Hand-over note after the visit to the university optics teaching lab

They need a manual XYZ positioning stage with a lab jack on top. Students set cameras, sources and small fixtures in front of an optical set-up, and today they do it with shims. Other teaching labs want the same, so plan on 50 a year. It is a middle-priced product: it must feel solid, but they won't pay for research-grade equipment.

What they asked for:

- Payload 20 kg, centred on the platform.
- Travel at least 200 mm in X and in Y, and at least 75 mm of lift.
- Platform top no more than 220 mm above the bench when fully down.
- X and Y readable to 0.05 mm, and the reading must hold whichever side you come from. No readout is needed for height.
- X and Y square to each other within 0.2 mm over 200 mm.
- Students push against fixtures with up to 30 N in X or Y.
- Every axis moves by hand, stays put when released, and can be locked.
- Running an axis into its end must do no harm. Students will do it.

What it must fit:

- The bench is an optical table with M6 threads on a 25 mm grid. The stage may be bolted down.
- The platform must offer the same M6, 25 mm grid. Their largest fixture has its bolts 125 x 50 mm apart, centred.
- The bay gives 600 mm along X and 700 mm along Y, with everything at the ends of its travel, handles included.

Two people carry it between rooms, and they want it under 25 kg. The room is dry and clean. There is no power at that bench.

The lab has a technician with hex keys, a drill press and a small lathe. He wants to replace worn parts himself, and to buy the precise ones from a catalogue.

How we make it and who supplies it is open.

---

**What the load does at the ends of travel**

The payload is 20 kg, or 196 N. With Y at its end, the load stands more than 100 mm from the middle of the X guides. That case sizes the slides. The jack's worst case is its lowest position, where any linkage has the poorest leverage.

I stack two identical slides at right angles and put the jack on the upper one. One pattern for both slides means 100 bases a year instead of two lots of 50.

**Guides and screws**

Round shafts held at their ends would be cheap. But a 16 mm shaft over 400 mm sags 98 x 400³ / (48 x 206,000 x 3,217) = 0.2 mm under half the payload, four times what the user reads. Dovetails need fitting by hand. I take size 15 profile rails, 400 mm long and 128 mm apart, with two ball blocks on each. At 116 mm of Y travel the payload presses one X rail with 196 x (116 + 64) / 128 = 276 N and lifts the other with 80 N. The blocks hold both ways and are rated in kilonewtons.

The carriage is 168 mm long. It meets the screw supports at -116 and +111 mm, before a block can leave its rail, so the travel is 227 mm.

A ball screw would run more lightly, but a push on the carriage could turn it back. A Tr12 x 2 screw in bronze locks itself: its lead angle is about 3 degrees, and greased friction holds to about 8. With 2 mm a turn, a dial of 100 divisions reads 0.02 mm. A spring pushes the nut and a follower onto opposite flanks with 60 N, twice the 30 N working force, so the carriage does not shift when the push reverses. This costs about 120 N x 5.5 mm x 0.15 = 0.1 N m at the knob.

The screw runs in bought BK10 and BF10 support units. Its thread root is 9.5 mm, thinner than the 10 mm journal, so I order it whirled with plain ends. A slit block pinches the 8 mm shaft end as the lock.

**Keeping X square to Y**

The bases and carriages are milled from 6061 aluminium. Each rail lies in a bed 1 mm deep and 0.4 mm wider than itself, pushed against the wall toward the screw. The supports have their own datum wall. The beds run 3.5 mm past the rail's ends, so the cutter's corner radius never touches the rail. Two dowels 140 mm apart set the upper base on the lower carriage. Their 0.02 mm of play is worth 0.14 mrad. With the rail and block seats, I estimate 0.5 mrad in all.

**A jack that keeps its stance**

The two slides take 2 x 57 = 114 mm of the 220 mm allowed. An upright screw under the platform would need bevel gears to bring the knob out. An ordinary scissor with 160 mm crossing links fits, but its sliding feet close in as it rises: at 130 mm between pivots they stand only 93 mm apart.

So I use two rhombi of four links on each side, sixteen links in all. The platform's pivots stay 160 mm apart at every height. Four crossbars join the knees. The first and third share one pair of guide rods, the second and fourth another, and the two frames slide through each other. The rods keep both frames at one height, so the platform rises level.

The links are 72 mm between centres and work from 18.6 to 64.7 degrees. That lifts 2 x (65.1 - 22.9) = 84 mm. Links of 64 mm would give 75 mm with nothing to spare. The closed height is 114 + 36 + 45.9 = 196 mm.

One M12 screw pushes the middle crossbars apart. At the bottom the payload asks for 196 x 68.25 / 22.9 = 584 N. Letting the links down to 10 degrees would save 21 mm of height and nearly double that force. The thread takes about 584 N x 5.4 mm x 0.22 = 0.7 N m. With the jack's own weight and pivot friction I expect about 1 N m on a 45 mm lobed knob. The thread locks itself, as its lead angle is also about 3 degrees, and a brass screw bears on the shaft as a second lock.

The middle crossbars are the stressed parts. In the nut's bar, 146 N at each end and 146 N at each rod bend the centre with 146 x (66.2 + 51) = 17.1 N m. The 16 mm nut bore leaves 2 mm above and below it, and the stress is about 105 MPa. Aluminium would carry that, but friction can add half as much again and an overloaded platform comes on top, so the bars are C45 steel, 20 x 16 mm. Their trunnions are turned from the bar itself, because the bores for the outer rods leave at most 4 mm to its end faces.

Each link carries only about 77 N. I mill them from aluminium, 18 x 5 mm, with bronze bushes. At 800 a year a stamping tool doesn't pay, and the bores need reaming anyway. A disc spring closes each pivot with 210 N, so the links have no end play.

Both stops sit on the lift screw: a shoulder below, a pinned sleeve above. An overturned knob then loads the screw and nut, not the crossbars.

**Which way the jack points**

The lift knob reaches 222 mm from the carriage's middle when the jack is up. With the travel added, the jack sweeps 607 mm along its length. Along X that would break the 600 mm limit, so the jack lies along Y.

The platform is 240 x 160 x 8 mm with 36 M6 threads, eight by five without the corners, where the pivot screws sit.

**If nobody bolts it down**

The base is meant to be bolted to the table, but someone will sooner or later load it unbolted after a move. At full Y travel the load then stands up to 32 mm outside the base's edge. With Y at its knob end the base alone resists tipping with 2.3 N m, while 30 N on the raised platform makes 30 x 0.28 = 8.4 N m.

So four aluminium outriggers, 60 mm wide, sit beside the lower base, flush with its underside, and reach 45 mm further out, to 129 mm from its middle. Payload, jack and Y carriage then hold with 261 x 18, the upper base with 49 x 110 and the lower slide with 73 x 129 N mm. That is 19.5 N m in all, or 16 N m without payload.

Two M5 screws hold each outrigger to the base's side. It carries 300 N at most before the stage tips, which pulls each screw with 300 x 45 / (2 x 7) = 960 N. The outriggers leave the scale free. Both bases get the threads, so they stay one pattern.

**Bought parts, assembly and service**

Rails, blocks, lead screws with their nuts, support units, guide rods, thrust bearing, springs and standard fasteners are bought. Everything else is milled or turned from bar and plate. There are no cables.

The outriggers are screwed to the lower base while both lie on a flat table, so that their undersides come level. Then the rails go down, then the blocks, then the screw with its nut and supports as one group, then clamp, dial, knob and carriage. The nut housing is tightened last, so that it finds its own line. The second slide follows on its dowels. The jack is built aside and bolted on with two M6 screws. Its outer rods and platform come after that, because the rods pass over those screws. The technician has to take them off again to remove the jack, and I accept that.

**Check against the brief**

- Payload 20 kg centred: the stresses worked out above allow it, as 105 MPa, or about 160 MPa with friction, stays below the 305 MPa at which C45 yields at the earliest; a load test on the first stage is still due.
- X and Y travel 200 mm: met, 227 mm each.
- Lift 75 mm: met, 84 mm.
- Closed height 220 mm: met, 196 mm.
- Reading to 0.05 mm: met, 0.02 mm a division. Agreement from both sides: to be tested.
- Squareness 0.2 mm in 200 mm: to be tested; my estimate is 0.1 mm.
- 30 N push: met by the slides, against 60 N preload; how far the jack gives sideways is to be tested.
- Moved by hand: X and Y met at about 0.1 N m, plus 30 N x 5.5 mm x 0.21 = 0.03 N m against a push, which is 7 N at the rim of the 36 mm knob; the lift at full load to be tested.
- Stays put, can be locked: met by the threads, with a lock on each axis. Holding force of the locks: to be tested.
- Harmless end stops: every axis runs into a solid stop; hard overwinding is to be tested.
- Table and platform grids: met. Six M6 clearance holes in the lower base lie on the table's 25 mm grid. The 125 x 50 mm fixture lands on threads, centred.
- Bay 600 x 700 mm: met, 499 x 607 mm.
- Mass 25 kg: met on an estimate of 21.5 kg, 0.5 kg of it outriggers; to be weighed.
- Middle price: not costed; bought parts and machining have to be priced at 50 a year before release.
- Service: met for rails, bearings and lead nuts, which come from catalogues; missed for lead screws and guide rods, which need machining to order. We keep both in stock, finished, and list them as spares with order numbers, so that the technician can still replace them himself; that ties up a little money. Whether the lab takes these spares from us instead of from a catalogue is still to be asked.

There are trade-offs. The base should still be bolted down: unbolted, without payload and at full Y travel, a push of 57 N on the raised platform tips it in spite of the outriggers. This stays open until a warning on the base says so; the model has none yet. The lift gives 5.2 mm a turn at the bottom and 0.8 mm at the top, and it is heaviest to turn at the bottom. Rails and screws are open, which suits a clean room only.

design.py (build123d, millimetres) builds the pieces and their assembly, and ends with product, the parts list, where each made piece names the folder of its shop programs. Its other words: bodies: what moves as one, the first standing still; joins: how the copies of a body hold; joints: a tree, each at 0 in the pose drawn; stops: copies that meet at the end of a range; loops: pins that close a linkage; couples: gears, screws, belts and cables; order: each copy with the way it comes from, and how far; show: about six seconds of the product at work; stands: false if it is held, hung or bolted down; mounted: what a wall, door or bench holds; carries: the load of its use; yearly: how many are made in a year; spec: the ratings, loads, sizes and flows of such a product; tools: tool points with their payload. Part 1 of 2:

FILE: design.py
"""Manual XYZ stage: two crossed lead-screw slides and a double-rhombus lab jack.

Plates lie on z = 0 with x along their screw, toward its knob. Pieces that sit on a screw
or a pivot have z along that axis and y up.
"""
import math

from build123d import *


# ---- threads, screws and fits
PITCH = {3: 0.5, 4: 0.7, 5: 0.8, 6: 1.0, 12: 1.75}
CORE = {3: 2.5, 4: 3.3, 5: 4.2, 6: 5.0, 12: 10.2}
CLEAR = {3: 3.4, 4: 4.5, 5: 5.5, 6: 6.6}
SINK = {3: (6.5, 3.5), 4: (8, 4.4), 5: (10, 5.5), 6: (11, 6.5)}  # counterbore: diameter, depth
HEAD = {3: (5.5, 2.5), 4: (7, 3), 5: (8.5, 4), 6: (10, 5)}  # ISO 4762: head diameter, key
RUN_OUT = 3  # pitches drilled below a blind thread
RUN, CLOSE, SLIP, PRESS, SEAT = 0.06, 0.03, 0.02, 0.04, 0.01  # fits, on the diameter; bushes are burnished to size once pressed in
LEAD_IN, EDGE, END_PLAY = 0.3, 0.5, 0.1
POCKET_PLAY, POCKET_R = 0.4, 3.5  # room beside a part in its bed or pocket, and the pocket's corners
DOWEL_D, DOWEL_L, DOWEL_OUT, DOWEL_SPAN, DOWEL_BLIND = 5, 16, 4, 140, 4.5
DOWEL_SEAT, DOWEL_PILOT, DOWEL_SLIP = 4.99, 4.8, 5.02  # tight on a step in the carriage, free in the plate above

# ---- slide base and rails; x = 0 is the middle of the travel
SLIDE_W, BASE_T, BASE_X0, BASE_X1 = 168, 14, -220, 250
# Rails and master blocks are pushed against the wall toward the screw, and supports against the wall on the scale's side:
# these walls hold them parallel and in line. Clamp and nut housing have room on both sides, and centre on the screw
BED_DEPTH = 1
BED_H = BASE_T - BED_DEPTH
BENCH_HOLES = [(x, s * y) for x, y in ((-150, 50), (150, 50), (175, 25)) for s in (-1, 1)]  # M6, 25 mm optical-table grid
STACK_SPAN = 75  # four M6 between the slides
OUTRIGGER_W, OUTRIGGER_OUT, OUTRIGGER_SPAN, OUTRIGGER_SCREWS, OUTRIGGER_THREAD = 60, 45, 360, 40, 12  # beside the lower base, clear of its scale
SCALE_HALF, TICK_DEPTH, TICK_ANGLE, TICK_L = 120, 0.2, 90, (2.5, 4, 6)  # lengths at 1, 5 and 10 mm
RAIL_L, RAIL_W, RAIL_H, RAIL_GAUGE = 400, 15, 12.5, 128  # size 15 profile rail
RAIL_PITCH, RAIL_SCREWS, RAIL_SINK = 60, 7, (7.5, 5.3)
BLOCK_W, BLOCK_H, BLOCK_GAP, BLOCK_L, BLOCK_CAP = 34, 24, 4.5, 40, 8.5
BLOCK_SPAN, BLOCK_HOLES, BLOCK_THREAD, NIPPLE_H, WIPER_SCREWS = 90, 26, 7, 18, 24

# ---- carriage and index
AXIS_H = 22  # screw axis and carriage underside above the beds
CARRIAGE_L, CARRIAGE_T = 168, 22
CHANNEL_W, CHANNEL_H = 36, 8
SEAT_L, SEAT_DEPTH = 64, BLOCK_H - AXIS_H
MASTER_SEAT, FREE_SEAT = BLOCK_W + POCKET_PLAY, BLOCK_W + 1  # the blocks on the scale's side square the carriage; the others follow their rail
WELL_L, WELL_R = 72, 6.5  # pocket for the nut housing
JACK_BOLT_SPAN = 100
INDEX_L, INDEX_T, INDEX_H, INDEX_SCREWS, INDEX_THREAD, INDEX_MARK = 20, 10, 20.5, 10, 8, 8

# ---- support units BK10 and BF10
SUPPORT_W, SUPPORT_H, SHOULDER_H, CROWN_W, SUPPORT_EDGE = 60, 39, 32.5, 34, 1
SUPPORT_BOLTS, SUPPORT_SINK, FACE_HOLE_DROP = 46, 6, 15
IDLE_L, FIXED_L, FIXED_ROWS, FIXED_WALL, FIXED_THROAT = 20, 25, 13, 5, 21
FIXED_X = RAIL_L / 2
FIXED_BEARING, IDLE_BEARING = (10, 15.1, 26, 16), (8, 12.5, 22, 7)  # the matched pair of 7000, and a 608: bore, inner ring, outside, width
IDLE_BEARING_X, FLOAT = BASE_X0 + 5, 0.2  # the journal floats in the bearing
COVER_T, COVER_R = 5, 2
COVER_SCREWS, COVER_THREAD, COVER_SINK = 24, 7, 6.72  # countersunk M3
COVER_SPIGOT = FIXED_L - FIXED_WALL - FIXED_BEARING[3]
SPACER_D, SPACER_L = 14, 8  # one on each side of the bearing pair
PAIR_X0, PAIR_X1 = FIXED_X + COVER_SPIGOT, FIXED_X + FIXED_L - FIXED_WALL
LOCKNUT_AF, LOCKNUT_D, LOCKNUT_L, LOCKNUT_PITCH = 16, 19, 8, 1  # RN10
LOCKNUT_X = PAIR_X1 + SPACER_L

# ---- whirled lead screw Tr12 x 2 (ISO 2904) and its anti-backlash nut
SCREW_D = 12
LEAD, FLANK, CREST_GAP, GROOVE_TIP = 2, 15, 0.25, 0.65
ROOT_D, NUT_ROOT_D = SCREW_D - LEAD - 2 * CREST_GAP, SCREW_D + 2 * CREST_GAP
FLANK_PLAY = GROOVE_TIP + (LEAD / 2 + 2 * CREST_GAP) * math.tan(math.radians(FLANK)) - LEAD / 2  # to each side of a centred nut
SCREW_X0, SCREW_X1 = BASE_X0 + 2, BASE_X1 + 25
# The BK10 journal is thicker than the thread's root: the thread ends in a relief, and a plain ring abuts the spacer
THREAD_L, RELIEF_D, RELIEF_L, ABUTMENT_L = 392, 9, 2 * LEAD, 4
ABUTMENT_X = PAIR_X0 - SPACER_L
THREAD_X1 = ABUTMENT_X - ABUTMENT_L - RELIEF_L
THREAD_X0 = THREAD_X1 - THREAD_L
CLIP_D, CLIP_OUT, CLIP_T, CLIP_GROOVE = 7.6, 10.4, 0.8, 0.9  # DIN 471
CLIP_X = IDLE_BEARING_X - FLOAT - CLIP_GROOVE
STUB_D, STUB_PLAY, FLAT = 8, 0.08, 0.5  # the play covers the axis heights of support and clamp
NUT_D, NUT_L, NUT_FLANGE, NUT_FLANGE_D, NUT_FLATS, NUT_SCREWS = 18, 16, 5, 36, 20, 28
# A spring drives nut and follower onto opposite flanks, and follows their wear; two dogs keep the follower from turning
NUT_SPRING_D, NUT_WIRE, NUT_SPRING_FREE, NUT_SPRING_L, NUT_PRELOAD = 20, 1.8, 24, 14, 60  # three active coils; N as fitted
FOLLOWER_D, FOLLOWER_GAP, FOLLOWER_RIM, DOG_W, DOG_L = 16, 3, 3, 6, 7
HOUSING_W, HOUSING_H, HOUSING_L, HOUSING_SCREWS, HOUSING_THREAD, NUT_THREAD = 54, 24, 24, (12, 42), 9, 8.5

# ---- shaft clamp, dial and knob
CLAMP_T, CLAMP_W, CLAMP_TOP, CLAMP_FOOT, SLIT, CLAMP_MARK = 13, 30, 14, 12, 1, 7  # the mark is the dial's index line
CLAMP_WINDOW, CLAMP_WINDOW_DROP = (27, 8), 10  # leaves each jaw a thin web to flex on
CLAMP_SCREW_H, CLAMP_THREAD = 7.5, 24.5  # the screw enters the far cheek, and its thread ends blind
CLAMP_X = BASE_X1 - CLAMP_T
LOCK_SHANK, NECK_L, LEVER_SEAT = 7, 1.5, 2.98
LEVER_SCREWS = {"Clamp screw": (4, 23, 3, 8), "Lock screw": (5, LOCK_SHANK, 3.9, 8)}  # thread, shank, neck, head
GRIP_L, LEVER_D, LEVER_L, LEVER_AT = 11, 3, 20, 7  # a lever turns all round, clear of support, foot and jack plate
DIAL_D, DIAL_L, DIAL_TICKS, DIAL_GROUP = 32, 12.5, 100, 5  # 0.02 mm a division
DIAL_TICK_D, DIAL_TICK_DEPTH, DIAL_TICK_L = 1, 0.1, (2.5, 4.5)
KNOB_D, KNOB_L, KNOB_EDGE, SET_AT = 36, 16, 1, 8.5  # the knob's grip is knurled and drawn plain
DIAL_X = BASE_X1 + 0.5
KNOB_X = DIAL_X + DIAL_L
FLAT_X = KNOB_X + 2

# ---- jack
PLATE_L, PLATE_W, PLATE_T = 240, 160, 8
GRID, GRID_ROWS, GRID_COLUMNS = 25, 8, 5  # M6 optical-table grid
SLOT_X, SLOT_L, SLOT_SPAN = 100, 25, 50
PIVOT_SPAN, PIVOT_H, PIVOT_BLOCK, PIVOT_TOP, PIVOT_R, PIVOT_SCREWS, PIVOT_THREAD = 160, 10, 20, 9, 3, 10, 7
KEY_L, KEY_W, KEY_H = 18, 16, 1.5  # a pivot block's key is pushed against its pocket's wall toward the plate's middle, which places and squares it
LINK_L, LINK_W, LINK_T = 72, 18, 5
CAP_D, CAP_T, WASHER_T = 15, 2, 2
PIN_D, BUSH_D, BUSH_L, WASHER_BORE, PIN_THREAD = 10, 12, 5, 12.2, 9.5  # the washer rides on the bushes' noses
FLANGE_D, FLANGE_T, FLANGE_SINK, FLANGE_RECESS = 15, 1, 0.8, 15.2  # a link bush's flange is its thrust face
PIN_COLLAR, PIN_SPIGOT, PIN_SEAT = 1, 4, 5.2  # steel pin in a pivot block
# Under each cap a disc spring DIN 2093 B14 presses the two links and their washer together with 210 N
DISC_D, DISC_BORE, DISC_T, DISC_FREE, DISC_FITTED, NOSE_D = 14, 7.2, 0.5, 0.9, 0.7, 7
FLANGE_OUT = FLANGE_T - FLANGE_SINK
STACK = 2 * (FLANGE_OUT + LINK_T) + WASHER_T
JOURNAL_L, PIN_L = STACK - 2 * END_PLAY, STACK + DISC_FITTED  # the cap seats on the nose that centres the spring
BAR_L, BAR_H, BAR_T, BAR_R = 120, 20, 16, 1  # bright steel flat
ROD_D, ROD_L, INNER_RODS, OUTER_RODS = 10, PIVOT_SPAN + BAR_T, 74, 102
VEE_D, CONE_TIP = 7, 1  # cone-point screws draw the bars onto vee grooves in the rods, as far apart as the pivots
NOTCH, NOTCH_PLAY = 1, 0.2  # the collar's set screw stands in a notch
LIFT_D, LIFT_NUT_D, LIFT_NUT_OUT, LIFT_FLANGE = 12, 16, 3, 3
END_D, END_BUSH_D, END_BUSH_L, END_BORE = 8, 10, 8, 11
THRUST_D, THRUST_T, THRUST_RING, THRUST_SINK, SHOULDER_D, SHOULDER_T = 18, 5.5, 1.5, 5, 15, 4  # F10-18M
COLLAR_D, COLLAR_L, SHAFT_CLEAR = 18, 8, 10.2
STOP_D, STOP_L, STOP_PIN_D, STOP_PIN_L, STOP_PIN_AT = 14, 42, 3, 12, 4  # a sleeve whose face meets the lift nut outside its countersink
WHEEL_D, WHEEL_T, HUB_D, HUB_L, LOBES, LOBE_R, LOBE_DEPTH = 45, 12, 22, 14, 10, 5.5, 2
# places on the lift screw, from the middle of the end bar
THRUST_Z = PIVOT_SPAN - BAR_T / 2 + THRUST_SINK - THRUST_T
SHOULDER_Z = THRUST_Z - SHOULDER_T
COLLAR_Z = PIVOT_SPAN + BAR_T / 2 + FLANGE_T + END_PLAY
STOP_Z, LIFT_RELIEF, LIFT_RELIEF_D, WHEEL_Z, LIFT_FLAT_Z, LIFT_L = 8.5, 4, 9.5, 307, 309, 331
LIFT_THREAD_Z = STOP_Z + STOP_L + EDGE

# ---- pose and travels
X_AT, Y_AT = 62, 10  # carriages, from the middle of their travel
HALF_TRAVEL = (RAIL_L - CARRIAGE_L) / 2
TRAVEL = (-HALF_TRAVEL, HALF_TRAVEL - COVER_T)  # from the idle support to the fixed one's cover
RISE = 40  # of one link; the platform rises twice as far
KNEE_LOW = (SHOULDER_Z - LIFT_FLANGE - BAR_T / 2) / 2  # the nut meets the screw's shoulder
KNEE_HIGH = (STOP_Z + STOP_L + LIFT_NUT_OUT + BAR_T / 2) / 2  # the nut meets the stop ring 84 mm higher, with the links at 65 degrees
SLIDE_H = BED_H + AXIS_H + CARRIAGE_T
PAYLOAD = 20  # kg, centred

ON_FLOOR = (Align.CENTER, Align.CENTER, Align.MIN)
HANGING = (Align.CENTER, Align.CENTER, Align.MAX)


def other_leg(leg):
    """How far a knee stands out from its pivots at a given rise of the link, or the other way round."""
    return math.sqrt(LINK_L**2 - leg**2)


def grid(dx, dy, nx=2, ny=2, at=(0, 0)):
    return [(at[0] + (i - (nx - 1) / 2) * dx, at[1] + (j - (ny - 1) / 2) * dy) for j in range(ny) for i in range(nx)]


def along(span, at=(0, 0)):
    return grid(span, 0, 2, 1, at)


def across(span, at=(0, 0)):
    return grid(0, span, 1, 2, at)


# ---- hole patterns
CENTRE = [(0, 0)]
RAIL_HOLES = grid(RAIL_PITCH, RAIL_GAUGE, RAIL_SCREWS)
IDLE_BOLTS = across(SUPPORT_BOLTS, (BASE_X0 + IDLE_L / 2, 0))
FIXED_BOLTS = grid(FIXED_ROWS, SUPPORT_BOLTS, at=(FIXED_X + FIXED_L / 2, 0))
CLAMP_BOLTS = across(SUPPORT_BOLTS, (CLAMP_X + CLAMP_T / 2, 0))
BEDS = [(RAIL_L + 2 * POCKET_R, RAIL_W + POCKET_PLAY, across(RAIL_GAUGE + POCKET_PLAY)),  # length, width, places; two run out of the base's ends
        (2 * (IDLE_L + POCKET_R), SUPPORT_W + POCKET_PLAY, [(BASE_X0, POCKET_PLAY / 2)]),
        (FIXED_L + 2 * POCKET_R, SUPPORT_W + POCKET_PLAY, [(FIXED_X + FIXED_L / 2, POCKET_PLAY / 2)]),
        (2 * (CLAMP_T + POCKET_R), SUPPORT_W + POCKET_PLAY, [(BASE_X1, 0)])]
STACK_BOLTS = grid(STACK_SPAN, STACK_SPAN)
OUTRIGGER_BOLTS = [p for at in along(OUTRIGGER_SPAN) for p in along(OUTRIGGER_SCREWS, at)]
BLOCKS = grid(BLOCK_SPAN, RAIL_GAUGE)
BLOCK_SEATS = [(MASTER_SEAT, [(x, y - POCKET_PLAY / 2) for x, y in BLOCKS[:2]]), (FREE_SEAT, BLOCKS[2:])]
BLOCK_BOLTS = [p for at in BLOCKS for p in grid(BLOCK_HOLES, BLOCK_HOLES, at=at)]
INDEX_AT = (0, (INDEX_T - SLIDE_W) / 2)
FACE_HOLES = grid(SUPPORT_BOLTS, FACE_HOLE_DROP, at=(0, -FACE_HOLE_DROP / 2))
PIVOT_SEATS = grid(PIVOT_SPAN, BAR_L - PIVOT_BLOCK)
KEY_POCKET = (KEY_L + POCKET_PLAY, KEY_W + POCKET_PLAY)
KEY_POCKETS = grid(PIVOT_SPAN + POCKET_PLAY, BAR_L - PIVOT_BLOCK)
PIVOT_BOLTS = [p for at in PIVOT_SEATS for p in along(PIVOT_SCREWS, at)]
GRID_CORNERS = grid(GRID * (GRID_ROWS - 1), GRID * (GRID_COLUMNS - 1))
GRID_HOLES = [p for p in grid(GRID, GRID, GRID_ROWS, GRID_COLUMNS) if p not in GRID_CORNERS]
JACK_HOLES = across(JACK_BOLT_SPAN) + along(2 * SLOT_X - SLOT_L)
SLOTS = grid(2 * SLOT_X, SLOT_SPAN)


# ---- features that many pieces share; those that return nothing work on the open BuildPart
def top(z):
    return Plane.XY.offset(z)


def bottom(z):
    return Plane((0, 0, z), (1, 0, 0), (0, 0, -1))


def side(way, offset, z):
    """The face that looks along +y or -y; points on it are measured from height z."""
    return Plane((0, way * offset, z), (1, 0, 0), (0, way, 0))


def holes(face, points, d, depth=None):
    with Locations(face), Locations(*points):
        Hole(d / 2, depth)


def tapped(face, points, m, depth):
    holes(face, points, m, depth)
    holes(face, points, CORE[m], depth + RUN_OUT * PITCH[m])


def counterbored(face, points, m, depth=None):
    with Locations(face), Locations(*points):
        CounterBoreHole(CLEAR[m] / 2, SINK[m][0] / 2, depth or SINK[m][1])


def lead_in(face, points, d):
    with Locations(face), Locations(*points):
        Cone(d / 2 - LEAD_IN, d / 2 + LEAD_IN, 2 * LEAD_IN, align=HANGING, mode=Mode.SUBTRACT)


def reamed(face, points, d, depth=None):
    holes(face, points, d, depth)
    lead_in(face, points, d)


def pockets(face, points, length, width, depth, radius=POCKET_R):
    with BuildSketch(face, mode=Mode.PRIVATE) as outline, Locations(*points):
        RectangleRounded(length, width, radius)
    extrude(outline.sketch, -depth, mode=Mode.SUBTRACT)


def turned(outline):
    """Revolves an outline of (diameter, z) about z."""
    with BuildSketch(Plane.XZ, mode=Mode.PRIVATE) as section:
        Polygon((0, outline[0][1]), *[(d / 2, z) for d, z in outline], (0, outline[-1][1]), align=None)
    revolve(section.sketch, Axis.Z)


def land(d, z0, z1, start=0.0, end=0.0):
    """One diameter of a turned outline, with a chamfer at either end."""
    return ([(d - 2 * start, z0)] if start else []) + [(d, z0 + start), (d, z1 - end)] + ([(d - 2 * end, z1)] if end else [])


def ring(bore, d, length, edge=0.0):
    with BuildPart() as part:
        turned(land(d, 0, length, edge, edge))
        holes(top(length), CENTRE, bore)
        if edge:
            lead_in(top(length), CENTRE, bore)
            lead_in(bottom(0), CENTRE, bore)
    return part.part


def stepped_outline(shoulder, crown_w, crown, edge):
    """A block that stands on the base, seen along the screw."""
    half = [(SUPPORT_W / 2, -AXIS_H), (SUPPORT_W / 2, shoulder - edge), (SUPPORT_W / 2 - edge, shoulder),
            (crown_w / 2, shoulder), (crown_w / 2, crown - edge), (crown_w / 2 - edge, crown)]
    return half + [(-x, y) for x, y in reversed(half)]


def tick(length):
    """The vee of an engraved line that runs up from the origin, in a face that looks along -y."""
    half = TICK_DEPTH * math.tan(math.radians(TICK_ANGLE / 2))
    with BuildPart(mode=Mode.PRIVATE) as part:
        with BuildSketch():
            Polygon((-2 * half, -TICK_DEPTH), (2 * half, -TICK_DEPTH), (0, TICK_DEPTH), align=None)
        extrude(amount=length)
    return part.part


def tick_length(x):
    return TICK_L[(x % 5 == 0) + (x % 10 == 0)]


# ---- pieces of the slides
def make_slide_base():
    with BuildPart() as part:
        with Locations(((BASE_X0 + BASE_X1) / 2, 0)):
            Box(BASE_X1 - BASE_X0, SLIDE_W, BASE_T, align=ON_FLOOR)
        for length, width, places in BEDS:
            pockets(top(BASE_T), places, length, width, BED_DEPTH)
        holes(top(BED_H), RAIL_HOLES, 4)
        holes(top(BED_H), CLAMP_BOLTS, 5)
        holes(top(BED_H), IDLE_BOLTS + FIXED_BOLTS, 6)
        reamed(bottom(0), along(DOWEL_SPAN), DOWEL_SLIP)
        counterbored(top(BASE_T), BENCH_HOLES + STACK_BOLTS, 6)
        for hand in (-1, 1):
            tapped(side(hand, SLIDE_W / 2, BASE_T / 2), OUTRIGGER_BOLTS, 5, OUTRIGGER_THREAD)
        for length in TICK_L:
            vee = tick(length)
            with Locations([(x, -SLIDE_W / 2, BASE_T - length) for x in range(-SCALE_HALF, SCALE_HALF + 1) if tick_length(x) == length]):
                add(vee, mode=Mode.SUBTRACT)
    return part.part


def make_outrigger():
    """Its y points away from the slide base."""
    with BuildPart() as part:
        Box(OUTRIGGER_W, OUTRIGGER_OUT, BASE_T, align=(Align.CENTER, Align.MIN, Align.MIN))
        counterbored(side(1, OUTRIGGER_OUT, BASE_T / 2), along(OUTRIGGER_SCREWS), 5)
    return part.part


def make_carriage():
    with BuildPart() as part:
        Box(CARRIAGE_L, SLIDE_W, CARRIAGE_T, align=ON_FLOOR)
        Box(CARRIAGE_L, CHANNEL_W, CHANNEL_H, align=ON_FLOOR, mode=Mode.SUBTRACT)
        pockets(bottom(0), CENTRE, WELL_L, HOUSING_W + POCKET_PLAY, HOUSING_H / 2, WELL_R)
        for width, places in BLOCK_SEATS:
            pockets(top(SEAT_DEPTH), places, SEAT_L, width, SEAT_DEPTH)
        face = top(CARRIAGE_T)
        counterbored(face, BLOCK_BOLTS, 4)
        counterbored(face, grid(*HOUSING_SCREWS), 5)
        counterbored(face, along(INDEX_SCREWS, INDEX_AT), 3)
        holes(face, STACK_BOLTS + across(JACK_BOLT_SPAN), 6)
        holes(face, across(DOWEL_SPAN), DOWEL_PILOT)
        reamed(face, across(DOWEL_SPAN), DOWEL_SEAT, DOWEL_L - DOWEL_OUT)
    return part.part


def make_index():
    vee = tick(INDEX_MARK)
    with BuildPart() as part:
        Box(INDEX_L, INDEX_T, INDEX_H, align=HANGING)
        tapped(top(0), along(INDEX_SCREWS), 3, INDEX_THREAD)
        with Locations((0, -INDEX_T / 2, -INDEX_H)):
            add(vee, mode=Mode.SUBTRACT)
    return part.part


def make_nut_housing():
    with BuildPart() as part:
        Box(HOUSING_W, HOUSING_H, HOUSING_L)
        reamed(top(HOUSING_L / 2), CENTRE, NUT_D)
        tapped(top(HOUSING_L / 2), along(NUT_SCREWS), 4, NUT_THREAD)
        tapped(side(1, HOUSING_H / 2, 0), grid(*reversed(HOUSING_SCREWS)), 5, HOUSING_THREAD)
    return part.part


def make_shaft_clamp():
    vee = tick(CLAMP_MARK)
    with BuildPart() as part:
        with BuildSketch():
            Polygon(*stepped_outline(CLAMP_FOOT - AXIS_H, CLAMP_W, CLAMP_TOP, LEAD_IN), align=None)
            with Locations((0, -CLAMP_WINDOW_DROP)):
                SlotOverall(*CLAMP_WINDOW, mode=Mode.SUBTRACT)
                Rectangle(SLIT, SUPPORT_H, align=(Align.CENTER, Align.MIN), mode=Mode.SUBTRACT)
        extrude(amount=CLAMP_T)
        reamed(bottom(0), CENTRE, STUB_D)
        counterbored(side(1, CLAMP_FOOT - AXIS_H, CLAMP_T / 2), along(SUPPORT_BOLTS), 5)
        cheek = Plane((CLAMP_W / 2, CLAMP_SCREW_H, CLAMP_T / 2), z_dir=(1, 0, 0))
        tapped(cheek, CENTRE, 4, CLAMP_THREAD)
        holes(cheek, CENTRE, CLEAR[4], CLAMP_W / 2)
        with Locations(Location((-CLAMP_W / 2, 0, CLAMP_T - CLAMP_MARK), (0, 0, -90))):
            add(vee, mode=Mode.SUBTRACT)
    return part.part


def lever_screw(m, shank, neck, head):
    with BuildPart() as part:
        turned(land(m, -shank, -NECK_L, EDGE) + land(neck, -NECK_L, 0) + land(head, 0, GRIP_L, end=EDGE))
        holes(side(1, head / 2, LEVER_AT), CENTRE, LEVER_SEAT)
    return part.part


def make_clamp_screw():
    return lever_screw(*LEVER_SCREWS["Clamp screw"])


def make_lock_screw():
    return lever_screw(*LEVER_SCREWS["Lock screw"])


def make_dial():
    with BuildPart() as part:
        add(ring(STUB_D, DIAL_D, DIAL_L, LEAD_IN))
        holes(side(1, DIAL_D / 2, SET_AT), CENTRE, 4, DIAL_D / 2)
        for count, length in zip((DIAL_TICKS, DIAL_TICKS // DIAL_GROUP), DIAL_TICK_L):
            with PolarLocations((DIAL_D + DIAL_TICK_D) / 2 - DIAL_TICK_DEPTH, count, 90):
                Cylinder(DIAL_TICK_D / 2, length, align=ON_FLOOR, mode=Mode.SUBTRACT)
    return part.part


def make_knob():
    with BuildPart() as part:
        add(ring(STUB_D, KNOB_D, KNOB_L, KNOB_EDGE))
        holes(side(1, KNOB_D / 2, KNOB_L / 2), CENTRE, 4, KNOB_D / 2)
    return part.part


# ---- pieces of the jack
def make_jack_plate():
    with BuildPart() as part:
        with BuildSketch():
            Rectangle(PLATE_L, PLATE_W)
            with Locations(*SLOTS):
                SlotCenterToCenter(SLOT_L, CLEAR[6], mode=Mode.SUBTRACT)
        extrude(amount=PLATE_T)
        holes(top(PLATE_T), JACK_HOLES, CLEAR[6])
        holes(bottom(0), across(DOWEL_SPAN), DOWEL_PILOT, DOWEL_BLIND + 1)
        reamed(bottom(0), across(DOWEL_SPAN), DOWEL_SLIP, DOWEL_BLIND)
        pockets(top(PLATE_T), KEY_POCKETS, *KEY_POCKET, KEY_H)
        counterbored(bottom(0), PIVOT_BOLTS, 4)
    return part.part


def make_platform():
    with BuildPart() as part:
        Box(PLATE_L, PLATE_W, PLATE_T, align=ON_FLOOR)
        holes(top(PLATE_T), GRID_HOLES, 6)
        pockets(bottom(0), KEY_POCKETS, *KEY_POCKET, KEY_H)
        counterbored(top(PLATE_T), PIVOT_BOLTS, 4)
    return part.part


JOURNAL = land(PIN_D - CLOSE, 0, JOURNAL_L, end=LEAD_IN) + land(NOSE_D, JOURNAL_L, PIN_L)
PIN_FOOT = land(PIN_D - SLIP, -PIN_COLLAR - PIN_SPIGOT, -PIN_COLLAR, LEAD_IN) + land(FLANGE_D, -PIN_COLLAR, 0)


def pivot_block_outline(below):
    with BuildSketch(mode=Mode.PRIVATE) as outline:
        with Locations((0, (PIVOT_TOP - below) / 2)):
            Rectangle(PIVOT_BLOCK, PIVOT_TOP + below)
        fillet(outline.vertices().group_by(Axis.Y)[-1], PIVOT_R)
    return outline.sketch


def make_pivot_block():
    sole = side(-1, PIVOT_H + KEY_H, -PIVOT_BLOCK / 2)
    with BuildPart() as part:
        extrude(pivot_block_outline(PIVOT_H - END_PLAY), -PIVOT_BLOCK)
        with BuildSketch(sole):
            RectangleRounded(KEY_L, KEY_W, POCKET_R)
        extrude(amount=-KEY_H - END_PLAY)
        chamfer(part.faces().sort_by(Axis.Y)[0].edges(), LEAD_IN)
        holes(top(0), CENTRE, 5)
        holes(top(0), CENTRE, FLANGE_RECESS, PIN_COLLAR)
        reamed(top(-PIN_COLLAR), CENTRE, PIN_D, PIN_SEAT - PIN_COLLAR)
        tapped(sole, along(PIVOT_SCREWS), 4, PIVOT_THREAD)
    return part.part


def make_pivot_pin():
    with BuildPart() as part:
        turned(PIN_FOOT + JOURNAL)
        holes(top(PIN_L), CENTRE, CLEAR[5])
    return part.part


def make_link():
    with BuildPart() as part:
        with BuildSketch():
            SlotCenterToCenter(LINK_L, LINK_W)
        extrude(amount=LINK_T)
        holes(top(LINK_T), along(LINK_L), FLANGE_RECESS, FLANGE_SINK)
        reamed(top(LINK_T - FLANGE_SINK), along(LINK_L), BUSH_D)
    return part.part


def make_link_bush():
    """The body hangs below z = 0, and the flange stands on it."""
    with BuildPart() as part:
        turned(land(BUSH_D + PRESS, -BUSH_L, 0, LEAD_IN) + land(FLANGE_D, 0, FLANGE_T))
        reamed(top(FLANGE_T), CENTRE, PIN_D)
        lead_in(bottom(-BUSH_L), CENTRE, PIN_D)
    return part.part


def make_guide_bush():
    return ring(ROD_D, BUSH_D + PRESS, BAR_T, LEAD_IN)


def make_end_bush():
    return ring(END_D, END_BUSH_D + PRESS, END_BUSH_L, LEAD_IN)


def make_pivot_washer():
    return ring(WASHER_BORE, LINK_W, WASHER_T)


def make_pivot_cap():
    with BuildPart() as part:
        turned(land(CAP_D, 0, CAP_T, end=EDGE))
        holes(top(CAP_T), CENTRE, CLEAR[5])
    return part.part


BAR_FACE = top(BAR_T / 2)
ROD_SCREW_SIDE = {INNER_RODS: -1, OUTER_RODS: 1}  # from below and from above, so that the frames stay in line when tightened


def crossbar(holds, guides=None):
    """A steel bar that holds one pair of rods and may guide the other.

    Its trunnions are turned from it: the outer rods pass too near its ends for pins to be let in.
    """
    with BuildPart(mode=Mode.PRIVATE) as trunnion:
        turned(JOURNAL)
        tapped(top(PIN_L), CENTRE, 5, PIN_THREAD)
    with BuildPart(mode=Mode.PRIVATE) as part:
        with BuildSketch(Plane.YZ):
            RectangleRounded(BAR_H, BAR_T, BAR_R)
        extrude(amount=BAR_L / 2, both=True)
        with Locations(*[Plane((s * BAR_L / 2, 0, 0), z_dir=(s, 0, 0)) for s in (-1, 1)]):
            add(trunnion.part)
        reamed(BAR_FACE, along(holds), ROD_D)
        holes(side(ROD_SCREW_SIDE[holds], BAR_H / 2, 0), along(holds), 5, BAR_H / 2)
        if guides:
            reamed(BAR_FACE, along(guides), BUSH_D)
    return part.part


def make_end_bar():
    with BuildPart() as part:
        add(crossbar(INNER_RODS))
        reamed(BAR_FACE, CENTRE, END_BUSH_D, END_BORE)
    return part.part


def make_nut_bar():
    with BuildPart() as part:
        add(crossbar(OUTER_RODS, INNER_RODS))
        reamed(BAR_FACE, CENTRE, LIFT_NUT_D)
        tapped(BAR_FACE, along(NUT_SCREWS), 4, NUT_THREAD)
    return part.part


def make_thrust_bar():
    with BuildPart() as part:
        add(crossbar(INNER_RODS, OUTER_RODS))
        holes(BAR_FACE, CENTRE, BUSH_D)
        reamed(BAR_FACE, CENTRE, THRUST_D, THRUST_SINK)
    return part.part


def make_knob_bar():
    with BuildPart() as part:
        add(crossbar(OUTER_RODS))
        holes(BAR_FACE, CENTRE, SHAFT_CLEAR)
        reamed(BAR_FACE, CENTRE, BUSH_D, BUSH_L + END_PLAY)
        holes(side(1, BAR_H / 2, 0), CENTRE, 5, BAR_H / 2)
    return part.part


LIFT_END = land(END_D - RUN, 0, LIFT_THREAD_Z, EDGE) + land(LIFT_D, LIFT_THREAD_Z, SHOULDER_Z - LIFT_RELIEF, 1.2)
LIFT_SHAFT = [*land(ROD_D - SEAT, THRUST_Z, THRUST_Z + 2 * THRUST_RING),  # seat of the thrust bearing
              *land(ROD_D - RUN, THRUST_Z + THRUST_T, LIFT_L, end=EDGE)]


def make_lift_screw():
    with BuildPart() as part:
        turned(LIFT_END + land(LIFT_RELIEF_D, SHOULDER_Z - LIFT_RELIEF, SHOULDER_Z) + land(SHOULDER_D, SHOULDER_Z, THRUST_Z) + LIFT_SHAFT)
        with Locations((0, ROD_D - FLAT, LIFT_FLAT_Z)):
            Box(ROD_D, ROD_D, LIFT_L - LIFT_FLAT_Z, align=ON_FLOOR, mode=Mode.SUBTRACT)
        with Locations((0, ROD_D - NOTCH, COLLAR_Z + COLLAR_L / 2)):
            Box(ROD_D, ROD_D, 4 + NOTCH_PLAY, mode=Mode.SUBTRACT)
        holes(side(1, END_D / 2, STOP_Z + STOP_PIN_AT), CENTRE, STOP_PIN_D)
    return part.part


def flanged_nut(d, length, flange, bore):
    """The body hangs below z = 0, and the flange with two flats stands on it."""
    with BuildPart(mode=Mode.PRIVATE) as part:
        turned(land(d - SLIP, -length, 0, EDGE) + land(NUT_FLANGE_D, 0, flange))
        Box(2 * NUT_FLANGE_D, NUT_FLATS, 4 * length, mode=Mode.INTERSECT)
        holes(top(flange), along(NUT_SCREWS), CLEAR[4])
        holes(top(flange), CENTRE, bore)
    return part.part


def make_lift_nut():
    return flanged_nut(LIFT_NUT_D, BAR_T + LIFT_NUT_OUT, LIFT_FLANGE, LIFT_D)


def make_collar():
    with BuildPart() as part:
        add(ring(ROD_D, COLLAR_D, COLLAR_L, LEAD_IN))
        holes(side(1, COLLAR_D / 2, COLLAR_L / 2), CENTRE, 4, COLLAR_D / 2)
    return part.part


def make_stop_ring():
    with BuildPart() as part:
        add(ring(END_D, STOP_D, STOP_L, LEAD_IN))
        holes(side(1, STOP_D / 2, STOP_PIN_AT), CENTRE, STOP_PIN_D)
    return part.part


def make_lift_knob():
    with BuildPart() as part:
        turned(land(HUB_D, 0, HUB_L, EDGE) + land(WHEEL_D, HUB_L, HUB_L + WHEEL_T, KNOB_EDGE, KNOB_EDGE))
        with Locations(top(HUB_L)), PolarLocations(WHEEL_D / 2 + LOBE_R - LOBE_DEPTH, LOBES):
            Cylinder(LOBE_R, WHEEL_T, align=ON_FLOOR, mode=Mode.SUBTRACT)
        reamed(bottom(0), CENTRE, ROD_D)
        holes(side(1, HUB_D / 2, HUB_L / 2), CENTRE, 5, HUB_D / 2)
    return part.part


# ---- bought pieces
def socket(z, key, depth):
    with BuildSketch(top(z), mode=Mode.PRIVATE) as hexagon:
        RegularPolygon(key / 2, 6, major_radius=False)
    extrude(hexagon.sketch, -depth, mode=Mode.SUBTRACT)


def make_cap_screw(m, length):
    with BuildPart() as part:
        turned(land(m, -length, 0, min(0.12 * m, 0.6)) + land(HEAD[m][0], 0, m, end=m / 10))
        socket(m, HEAD[m][1], 0.55 * m)
    return part.part


def make_set_screw(m, length):
    with BuildPart() as part:
        turned(land(m, -length, 0, 0.12 * m))
        socket(0, m / 2, 0.4 * m)
    return part.part


def make_cone_screw(m, length):
    with BuildPart() as part:
        turned(land(m, -length, 0, (m - CONE_TIP) / 2))
        socket(0, m / 2, 0.4 * m)
    return part.part


def make_button_screw(length):
    with BuildPart() as part:
        with BuildSketch(Plane.XZ):
            with BuildLine():
                Polyline((1.9, 2.75), (0, 2.75), (0, -length), (1.9, -length), (2.5, 0.6 - length), (2.5, 0), (4.75, 0), (4.75, 0.4))
                RadiusArc((4.75, 0.4), (1.9, 2.75), -5.5)
            make_face()
        revolve(axis=Axis.Z)
        socket(2.75, 3, 2)
    return part.part


def make_cover_screw():
    with BuildPart() as part:
        turned(land(3, -10, (3 - COVER_SINK) / 2, LEAD_IN) + [(COVER_SINK, 0)])
        socket(0, 2, 1.3)
    return part.part


def make_pin(d, length):
    with BuildPart() as part:
        turned(land(d, 0, length, d / 10, d / 10))
    return part.part


def make_spring_pin():
    # drawn as it sits; free, it is 0.4 larger than its hole
    with BuildPart() as part:
        add(make_pin(STOP_PIN_D, STOP_PIN_L))
        holes(top(STOP_PIN_L), CENTRE, 1.8)
        Box(STOP_PIN_D, 0.2, STOP_PIN_L, align=(Align.MIN, Align.CENTER, Align.MIN), mode=Mode.SUBTRACT)
    return part.part


def make_clip():
    with BuildPart() as part:
        with BuildSketch():
            Circle(CLIP_OUT / 2)
            with Locations(*across(3.2, (CLIP_OUT / 2, 0))):
                Circle(1.4)
                Circle(0.6, mode=Mode.SUBTRACT)
            Circle(CLIP_D / 2, mode=Mode.SUBTRACT)
            Rectangle(CLIP_OUT, 0.8, align=(Align.MIN, Align.CENTER), mode=Mode.SUBTRACT)
        extrude(amount=CLIP_T)
    return part.part


def make_disc_spring():
    # drawn at its free height, into the cap that presses it
    dish = DISC_FREE - DISC_T
    with BuildPart() as part:
        with BuildSketch(Plane.XZ):
            Polygon((DISC_BORE / 2, dish), (DISC_D / 2, 0), (DISC_D / 2, DISC_T), (DISC_BORE / 2, DISC_FREE), align=None)
        revolve(axis=Axis.Z)
    return part.part


def make_guide_rod():
    d = ROD_D - CLOSE
    half = (d - VEE_D) / 2
    vees = [p for z in (BAR_T / 2, BAR_T / 2 + PIVOT_SPAN) for p in ((d, z - half), (VEE_D, z), (d, z + half))]
    outline = land(d, 0, ROD_L, LEAD_IN, LEAD_IN)
    with BuildPart() as part:
        turned(outline[:2] + vees + outline[2:])
    return part.part


def support_blank(length, bolts):
    with BuildPart(mode=Mode.PRIVATE) as part:
        with BuildSketch():
            Polygon(*stepped_outline(SHOULDER_H - AXIS_H, CROWN_W, SUPPORT_H - AXIS_H, SUPPORT_EDGE), align=None)
        extrude(amount=length)
        counterbored(side(1, SHOULDER_H - AXIS_H, length / 2), bolts, 6, SUPPORT_SINK)
        holes(top(length), FACE_HOLES, CLEAR[5])
    return part.part


def make_idle_support():
    with BuildPart() as part:
        add(support_blank(IDLE_L, along(SUPPORT_BOLTS)))
        reamed(top(IDLE_L), CENTRE, IDLE_BEARING[2])
    return part.part


def make_fixed_support():
    with BuildPart() as part:
        add(support_blank(FIXED_L, grid(SUPPORT_BOLTS, FIXED_ROWS)))
        holes(top(FIXED_L), CENTRE, FIXED_THROAT)
        reamed(bottom(0), CENTRE, FIXED_BEARING[2], FIXED_L - FIXED_WALL)
        holes(bottom(0), grid(COVER_SCREWS, COVER_SCREWS), 3, COVER_THREAD)
    return part.part


def make_bearing_cover():
    with BuildPart() as part:
        with BuildSketch():
            RectangleRounded(CROWN_W, CROWN_W, COVER_R)
        extrude(amount=COVER_T)
        turned(land(FIXED_BEARING[2] - RUN, -COVER_SPIGOT, 0, LEAD_IN))
        holes(top(COVER_T), CENTRE, FIXED_THROAT)
        with Locations(top(COVER_T)), Locations(*grid(COVER_SCREWS, COVER_SCREWS)):
            CounterSinkHole(CLEAR[3] / 2, COVER_SINK / 2, counter_sink_angle=90)
    return part.part


def thread_turn(tip_d, open_d):
    """One turn of the trapezoidal groove, from its narrow floor at tip_d out to open_d."""
    wide = GROOVE_TIP / 2 + abs(open_d - tip_d) / 2 * math.tan(math.radians(FLANK))
    with BuildPart(mode=Mode.PRIVATE) as part:
        with BuildLine():
            Helix(LEAD, LEAD, SCREW_D / 2)
        with BuildSketch(Plane.XZ):
            Polygon((tip_d / 2, -GROOVE_TIP / 2), (open_d / 2, -wide), (open_d / 2, wide), (tip_d / 2, GROOVE_TIP / 2), align=None)
        sweep(is_frenet=True)
    return part.part


def make_lead_screw():
    groove = thread_turn(ROOT_D, NUT_ROOT_D)
    turns, shoulder = 7, IDLE_BEARING_X + IDLE_BEARING[3]
    with BuildPart() as length:
        Cylinder(SCREW_D / 2, turns * LEAD, align=ON_FLOOR)
        with Locations([(0, 0, (k - 0.5) * LEAD) for k in range(-1, turns + 2)]):
            add(groove, mode=Mode.SUBTRACT)
    with BuildPart() as part:
        turned(land(IDLE_BEARING[0] - SEAT, SCREW_X0, shoulder, EDGE) + land(RELIEF_D, shoulder, THREAD_X0))
        with Locations((0, 0, CLIP_X)):
            Cylinder(SCREW_D / 2, CLIP_GROOVE, align=ON_FLOOR, mode=Mode.SUBTRACT)
            Cylinder(CLIP_D / 2, CLIP_GROOVE, align=ON_FLOOR)
        turned([*land(RELIEF_D, THREAD_X1, THREAD_X1 + RELIEF_L),
                *land(SCREW_D, THREAD_X1 + RELIEF_L, ABUTMENT_X, EDGE),
                *land(FIXED_BEARING[0] + SEAT, ABUTMENT_X, PAIR_X1 - 1),
                *land(FIXED_BEARING[0] - SLIP, PAIR_X1, CLAMP_X - EDGE, end=0.7),  # ends in M10 x 1
                *land(STUB_D - STUB_PLAY, CLAMP_X - EDGE, SCREW_X1, end=EDGE)])
        with Locations((STUB_D - FLAT, 0, FLAT_X)):
            Box(STUB_D, STUB_D, SCREW_X1 - FLAT_X, align=ON_FLOOR, mode=Mode.SUBTRACT)
        add([length.part.solid().translate((0, 0, THREAD_X0 + z), transform=True) for z in range(0, THREAD_L, turns * LEAD)])
    return part.part


def nut_thread(z0, z1, shift):
    """Cuts the thread between two heights, shifted along the screw onto one flank."""
    groove = thread_turn(NUT_ROOT_D, ROOT_D)
    with Locations([(0, 0, k * LEAD + shift) for k in range(z0 // LEAD - 1, z1 // LEAD + 2)]):
        add(groove, mode=Mode.SUBTRACT)


def make_lead_nut():
    with BuildPart() as dogs:
        add(ring(NUT_ROOT_D + EDGE, FOLLOWER_D, DOG_L))
        Box(DOG_W - END_PLAY, FOLLOWER_D + 2, DOG_L, align=ON_FLOOR, mode=Mode.INTERSECT)
    with BuildPart() as part:
        add(flanged_nut(NUT_D, NUT_L, NUT_FLANGE, SCREW_D - LEAD))
        nut_thread(-NUT_L, NUT_FLANGE, -FLANK_PLAY)
        with Locations(top(NUT_FLANGE)):
            add(dogs.part)
    return part.part


def make_nut_follower():
    """Drawn about the nut's origin."""
    start, rim = NUT_FLANGE + FOLLOWER_GAP, NUT_FLANGE + NUT_SPRING_L
    with BuildPart() as part:
        turned(land(FOLLOWER_D, start, rim) + land(NUT_SPRING_D, rim, rim + FOLLOWER_RIM))
        holes(top(rim + FOLLOWER_RIM), CENTRE, SCREW_D - LEAD)
        nut_thread(start, rim + FOLLOWER_RIM, FLANK_PLAY)
        with Locations(top(start)):
            Box(DOG_W, FOLLOWER_D + 2, DOG_L, align=ON_FLOOR, mode=Mode.SUBTRACT)
    return part.part


def make_lock_nut():
    with BuildPart() as part:
        add(ring(FIXED_BEARING[0], LOCKNUT_D, LOCKNUT_L, EDGE))
        Box(LOCKNUT_AF, LOCKNUT_AF, LOCKNUT_L, align=ON_FLOOR, mode=Mode.INTERSECT)
        holes(side(1, LOCKNUT_AF / 2, LOCKNUT_L / 2), CENTRE, 3, LOCKNUT_AF / 2)
    return part.part


def rail_outline(play=0.0):
    w, h = RAIL_W / 2 + play, RAIL_H + play
    half = [(w, 0), (w, 4), (w - 1.8, 5.8), (w - 1.8, 7.7), (w, 9.5), (w, h - 1), (w - 1, h)]
    return half + [(-y, z) for y, z in reversed(half)]


def make_rail():
    with BuildPart() as part:
        with BuildSketch(Plane.YZ):
            Polygon(*rail_outline(), align=None)
        extrude(amount=RAIL_L / 2, both=True)
        with Locations(top(RAIL_H)), GridLocations(RAIL_PITCH, 0, RAIL_SCREWS, 1):
            CounterBoreHole(CLEAR[4] / 2, RAIL_SINK[0] / 2, RAIL_SINK[1])
    return part.part


def block_section(inset):
    with BuildSketch(Plane.YZ, mode=Mode.PRIVATE) as section:
        with Locations((0, BLOCK_GAP)):
            Rectangle(BLOCK_W - 2 * inset, BLOCK_H - BLOCK_GAP - inset, align=(Align.CENTER, Align.MIN))
        chamfer(section.vertices(), EDGE + inset)
        Polygon(*rail_outline(SLIP), align=None, mode=Mode.SUBTRACT)
    return section.sketch


def make_rail_block():
    with BuildPart() as part:
        extrude(block_section(0), BLOCK_L / 2, both=True)
        holes(top(BLOCK_H), grid(BLOCK_HOLES, BLOCK_HOLES), 4, BLOCK_THREAD)
    return part.part


def make_block_end_cap():
    with BuildPart() as part:
        extrude(block_section(0.4), BLOCK_CAP - 2)
        extrude(block_section(1), BLOCK_CAP)  # wiper
        with Locations(Plane.YZ.offset(BLOCK_CAP)), Locations(*along(WIPER_SCREWS, (0, RAIL_H))):
            Cone(2, 1.4, 1, align=ON_FLOOR)
        holes(Plane.YZ.offset(BLOCK_CAP), [(0, NIPPLE_H)], 4, 4)
    return part.part


def make_grease_nipple():
    with BuildPart() as part:
        turned([(4, -4), (4, 2), (2.6, 3), (3.8, 4), (3.8, 4.8), (2.4, 5.5)])
        with BuildSketch():
            RegularPolygon(3, 6, major_radius=False)
        extrude(amount=2)
    return part.part


# ---- where each copy goes, and in which order
LAYOUT, BODIES, JOINS, JOINTS, STOPS, COUPLES, LOOPS = {}, {"base": []}, [], [], [], [], []
CAP_SCREWS = {"Rail screw": (4, 16), "Block screw": (4, 20), "Support screw": (6, 35),
              "Flange screw": (4, 12), "Housing screw": (5, 12), "Foot screw": (5, 16), "Index screw": (3, 25),
              "Stack screw": (6, 20), "Jack screw": (6, 20), "Plate screw": (4, 8), "Outrigger screw": (5, 50)}
SET_SCREWS = {"Knob set screw": (4, 12), "Collar set screw": (4, 5), "Rod set screw": (5, 6), "Hub set screw": (5, 6), "Nut set screw": (3, 3)}
BUTTON_SCREWS = {"Pivot screw": 10, "Pin screw": 30}  # M5; the long ones pass through a pivot pin and clamp it to its block
PLAIN_WASHER = (6.4, 12, 1.6)  # ISO 7089 M6
UP = Vector(0, 0, 1)
AXIAL = Plane.YZ.location  # lays a piece's z along the screw, with its y up


def put(piece, body, *places):
    """Adds copies of a piece to a body, and gives their names."""
    copies = LAYOUT.setdefault(piece, [])
    names = [f"{piece}-{len(copies) + k + 1}" for k in range(len(places))]
    copies += places
    BODIES.setdefault(body, []).extend(names)
    return names


def spots(frame, points, z):
    return [frame * Pos(x, y, z) for x, y in points]


def way(frame, x, y, z):
    return (frame * Pos(x, y, z)).position - frame.position


def step(names, direction, travel=40):
    return {"put": names, "from": direction, "travel": travel}


def group(name, steps, direction, travel=60):
    return [{"group": name, "steps": steps}, step(["@" + name], direction, travel)]


def pressed(names, into):
    JOINS.extend([name, into, "press"] for name in names)
    return names


def joint(name, kind, on, moves, frame, axis, **more):
    JOINTS.append({"name": name, "type": kind, "on": on, "moves": moves, "at": frame.position, "axis": axis, **more})


def set_screw(piece, body, radius, *places):
    """Screws that come in along each place's y, and bear at that radius."""
    tip = Pos(0, radius + SET_SCREWS[piece][1], 0) * Rot(X=-90)
    return step(put(piece, body, *[place * tip for place in places]), way(places[0], 0, 1, 0))


def lever_lock(name, piece, on, seat):
    """A lever screw, drawn tight; half a turn frees it."""
    m, _, _, head = LEVER_SCREWS[piece]
    screw = put(piece, name, seat)
    lever = pressed(put("Lever pin", name, seat * Pos(0, -head / 2, LEVER_AT) * Rot(X=-90)), screw[0])
    out = way(seat, 0, 0, 1)
    joint(name, "screw", on, name, seat, out, pitch=PITCH[m], range=[0, 180])  # turned further it unscrews altogether
    return screw[0], group(name, [{"put": screw}, step(lever, way(seat, 0, 1, 0))], out)


def slide_drive(name, frame, fixed, at):
    """The lead screw with its nut, supports, clamp, dial and knob."""
    carriage, spindle = f"{name} carriage", f"{name} screw"
    ahead = way(frame, 1, 0, 0)

    def axis(x):
        return frame * Pos(x, 0, BED_H + AXIS_H) * AXIAL

    [screw] = put("Lead screw", spindle, axis(0))
    flange = axis(at + HOUSING_L / 2)
    [nut] = put("Lead nut", carriage, flange)
    take_up = put("Nut follower", carriage, flange) + put("Nut spring", carriage, flange * Pos(0, 0, NUT_FLANGE))
    [far] = put("Idle support", fixed, axis(BASE_X0))
    [clamp] = put("Shaft clamp", fixed, axis(CLAMP_X))
    cover, pair = axis(FIXED_X) * Rot(Y=180), axis(PAIR_X0)
    [near] = put("Bearing cover", fixed, cover)
    fixed_unit = (put("Fixed support", fixed, axis(FIXED_X)) + [near]
                  + put("Cover screw", fixed, *spots(cover, grid(COVER_SCREWS, COVER_SCREWS), COVER_T))
                  + put("Fixed bearing outer ring", fixed, pair) + pressed(put("Fixed bearing inner ring", spindle, pair), screw)
                  + put("Bearing spacer", spindle, axis(ABUTMENT_X), axis(PAIR_X1)))
    idle_unit = [far] + put("Idle bearing inner ring", spindle, axis(IDLE_BEARING_X)) + put("Idle bearing outer ring", fixed, axis(IDLE_BEARING_X))
    steps = group(f"{name} drive", [
        {"put": [screw]},
        step([nut, *take_up], -ahead, at + WELL_L / 2 - SCREW_X0) | {"lead": LEAD, "at": axis(0).position},
        step(put("Nut housing", carriage, axis(at)), -ahead, at + HOUSING_L - SCREW_X0),
        step(put("Flange screw", carriage, *spots(flange, along(NUT_SCREWS), NUT_FLANGE)), ahead),
        step(fixed_unit, ahead, 90),
        step(put("Lock nut", spindle, axis(LOCKNUT_X)), ahead, 70),
        set_screw("Nut set screw", spindle, (FIXED_BEARING[0] - SLIP) / 2, axis(LOCKNUT_X + LOCKNUT_L / 2)),
        step(idle_unit, -ahead),
        step(put("Clip", spindle, axis(CLIP_X)), -ahead)], UP)
    cheek = axis(CLAMP_X + CLAMP_T / 2) * Plane((CLAMP_W / 2, CLAMP_SCREW_H, 0), (0, 0, 1), (1, 0, 0)).location
    knob = axis(KNOB_X) * Rot(Z=-90)
    steps += [
        step(put("Support screw", fixed, *spots(frame, IDLE_BOLTS + FIXED_BOLTS, BED_H + SHOULDER_H - SUPPORT_SINK)), UP, 60),
        step([clamp], ahead, 50),
        step(put("Foot screw", fixed, *spots(frame, CLAMP_BOLTS, BED_H + CLAMP_FOOT - SINK[5][1])), UP, 60),
        *lever_lock(f"{name} clamp", "Clamp screw", fixed, cheek)[1],
        step(put("Dial", spindle, axis(DIAL_X)), ahead),
        set_screw("Knob set screw", spindle, (STUB_D - STUB_PLAY) / 2, axis(DIAL_X + SET_AT)),  # on the round, so that the dial can be zeroed
        step(put("Knob", spindle, knob), ahead),
        set_screw("Knob set screw", spindle, STUB_D / 2 - FLAT, knob * Pos(0, 0, KNOB_L / 2))]

    travel = [end - at for end in TRAVEL]
    joint(f"{name} knob", "hinge", fixed, spindle, axis(FIXED_X), -ahead, range=[360 * t / LEAD for t in travel],
          after={f"{name} clamp": 180}, holds_by=[clamp, screw])
    joint(name, "slide", fixed, carriage, axis(at), ahead, range=travel)
    COUPLES.append({"follows": name, "drive": f"{name} knob", "ratio": LEAD / 360, "between": [nut, screw]})
    return steps, zip(travel, (far, near))

def slide(name, frame, fixed, at):
    """Everything that goes onto one slide base."""
    carriage = f"{name} carriage"
    ahead = way(frame, 1, 0, 0)
    under = frame * Pos(at, 0, BED_H + AXIS_H)
    steps = [step(put("Rail", fixed, *spots(frame, across(RAIL_GAUGE), BED_H)), UP),
             step(put("Rail screw", fixed, *spots(frame, RAIL_HOLES, BED_H + RAIL_H - RAIL_SINK[1])), UP)]
    for x, y in BLOCKS:
        block = frame * Pos(at + x, y, BED_H) * Rot(Z=0 if x > 0 else 180)
        unit = (put("Rail block", carriage, block)
                + put("Block end cap", carriage, *[block * Rot(Z=a) * Pos(BLOCK_L / 2, 0, 0) for a in (0, 180)])
                + put("Grease nipple", carriage, block * Pos(BLOCK_L / 2 + BLOCK_CAP, 0, NIPPLE_H) * AXIAL))
        steps.append(step(unit, ahead, RAIL_L))
    drive, ends = slide_drive(name, frame, fixed, at)
    [plate] = put("Carriage", carriage, under)
    STOPS.extend({"joint": name, "at": end, "between": [plate, support]} for end, support in ends)
    return [*steps, *drive,
            *group(carriage, [
                {"put": [plate]},
                step(put("Index", carriage, under * Pos(*INDEX_AT)), -UP),
                step(put("Index screw", carriage, *spots(under, along(INDEX_SCREWS, INDEX_AT), CARRIAGE_T - SINK[3][1])), UP)], UP),
            step(put("Block screw", carriage, *spots(under, BLOCK_BOLTS, CARRIAGE_T - SINK[4][1])), UP),
            step(put("Housing screw", carriage, *spots(under, grid(*HOUSING_SCREWS), CARRIAGE_T - SINK[5][1])), UP)]


def sideways(frame, x, z, hand):
    """On a pivot of the jack, at the root of its trunnion: z points outward and y up."""
    return frame * Plane((x, hand * BAR_L / 2, z), (-hand, 0, 0), (0, hand, 0)).location


def jack_deck(piece, body, place, face):
    """A plate that goes onto the keys of four pivot blocks; face lies on the side toward them."""
    screws = spots(face * Rot(X=180), PIVOT_BOLTS, PLATE_T - SINK[4][1])
    return [step(put(piece, body, place), way(face, 0, 0, -1)), step(put("Plate screw", body, *screws), way(face, 0, 0, -1))]


def jack_drive(frame):
    """Two frames of crossbars and rods, which the lift screw slides through each other.

    Gives the steps for all but the outer rods, and the steps for these.
    """
    ahead, knee = way(frame, 1, 0, 0), other_leg(RISE)
    end, nut, thrust, knob = [frame * Pos(x, 0, PLATE_T + PIVOT_H + RISE) * AXIAL for at in along(PIVOT_SPAN) for x, _ in along(2 * knee, at)]
    stroke = [2 * (knee - k) for k in (KNEE_LOW, KNEE_HIGH)]

    def bar(piece, body, place, *bushes):
        """Each bush is given by its places and the side that it is pressed in from."""
        [name] = put(piece, body, place)
        return [{"put": [name]}] + [step(pressed(put(bush, body, *places), name), ahead * sense) for bush, places, sense in bushes]

    def rods(body, first, span):
        return put("Guide rod", body, *spots(first, along(span), -BAR_T / 2))

    def rod_screws(body, place, span):
        seats = spots(place * Rot(Z=0 if ROD_SCREW_SIDE[span] > 0 else 180), along(span), 0)
        return set_screw("Rod set screw", body, (VEE_D + CONE_TIP) / 2, *seats)

    end_steps = bar("End bar", "thrust frame", end, ("End bush", spots(end, CENTRE, BAR_T / 2 - END_BUSH_L), 1))
    nut_steps = bar("Nut bar", "nut frame", nut, ("Guide bush", spots(nut, along(INNER_RODS), -BAR_T / 2), 1))
    thrust_steps = bar("Thrust bar", "thrust frame", thrust * Rot(Y=180),
                       ("Guide bush", spots(thrust, along(OUTER_RODS), -BAR_T / 2), -1), ("Link bush", spots(thrust, CENTRE, BAR_T / 2), 1))
    knob_steps = bar("Knob bar", "nut frame", knob, ("Link bush", spots(knob, CENTRE, BAR_T / 2), 1))
    [screw] = put("Lift screw", "lift screw", end)
    [stop] = put("Stop ring", "lift screw", end * Pos(0, 0, STOP_Z))
    [lift_nut] = put("Lift nut", "nut frame", nut * Pos(0, 0, BAR_T / 2))
    lock, lock_steps = lever_lock("z lock", "Lock screw", "nut frame", knob * Pos(0, (ROD_D - RUN) / 2 + LOCK_SHANK, 0) * Rot(X=-90) * Rot(Z=90))

    joint("z stroke", "slide", "nut frame", "thrust frame", thrust, ahead, range=stroke)
    joint("z knob", "hinge", "thrust frame", "lift screw", thrust, ahead, range=[360 * s / PITCH[LIFT_D] for s in stroke],
          after={"z lock": 180}, holds_by=[lock, screw])
    COUPLES.append({"follows": "z stroke", "drive": "z knob", "ratio": PITCH[LIFT_D] / 360, "between": [lift_nut, screw]})
    # Both stops lie on the screw, so that a hand's force at the knob never bends the crossbars.
    STOPS.extend({"joint": "z stroke", "at": s, "between": [lift_nut, met]} for s, met in zip(stroke, (screw, stop)))
    steps = [
        *nut_steps,
        step([lift_nut], ahead),
        step(put("Plate screw", "nut frame", *spots(nut, along(NUT_SCREWS), BAR_T / 2 + LIFT_FLANGE)), ahead),
        step([screw], ahead, 160),
        step([stop], -ahead, 60),
        step(pressed(put("Stop pin", "lift screw", end * Pos(0, -STOP_PIN_L / 2, STOP_Z + STOP_PIN_AT) * Rot(X=-90)), screw), UP),
        step(put("Thrust bearing shaft ring", "lift screw", end * Pos(0, 0, THRUST_Z))
             + put("Thrust bearing housing ring", "thrust frame", end * Pos(0, 0, THRUST_Z + THRUST_RING)), ahead, 200),
        *group("thrust bar", thrust_steps, ahead, 200),
        step(put("Collar", "lift screw", end * Pos(0, 0, COLLAR_Z)), ahead, 200),
        set_screw("Collar set screw", "lift screw", ROD_D / 2 - NOTCH, end * Pos(0, 0, COLLAR_Z + COLLAR_L / 2)),
        *group("knob bar", knob_steps, ahead, 80),
        *lock_steps,
        step(rods("thrust frame", end, INNER_RODS), -ahead, 80),
        rod_screws("thrust frame", thrust, INNER_RODS),
        *group("end bar", end_steps, -ahead),
        rod_screws("thrust frame", end, INNER_RODS),
        step(put("Lift knob", "lift screw", end * Pos(0, 0, WHEEL_Z)), ahead),
        set_screw("Hub set screw", "lift screw", ROD_D / 2 - FLAT, end * Pos(0, 0, WHEEL_Z + HUB_L / 2))]
    return steps, [step(rods("nut frame", nut, OUTER_RODS), ahead, 220), rod_screws("nut frame", nut, OUTER_RODS), rod_screws("nut frame", knob, OUTER_RODS)]


def crossbar_at(root):
    """The crossbar whose trunnion starts there."""
    middle = (root * Pos(0, 0, -BAR_L / 2)).position
    return next(f"{piece}-1" for piece in ("End bar", "Nut bar", "Thrust bar", "Knob bar") if (LAYOUT[piece][0].position - middle).length < EDGE)


def close_pivot(body, root, screw, into):
    """Spring, cap and screw."""
    out = way(root, 0, 0, 1)
    [name] = put(screw, body, root * Pos(0, 0, PIN_L + CAP_T))
    JOINS.append([name, into, "glue"])  # thread locker
    return [step(put("Disc spring", body, root * Pos(0, 0, STACK)), out), step(put("Pivot cap", body, root * Pos(0, 0, PIN_L)), out), step([name], out)]
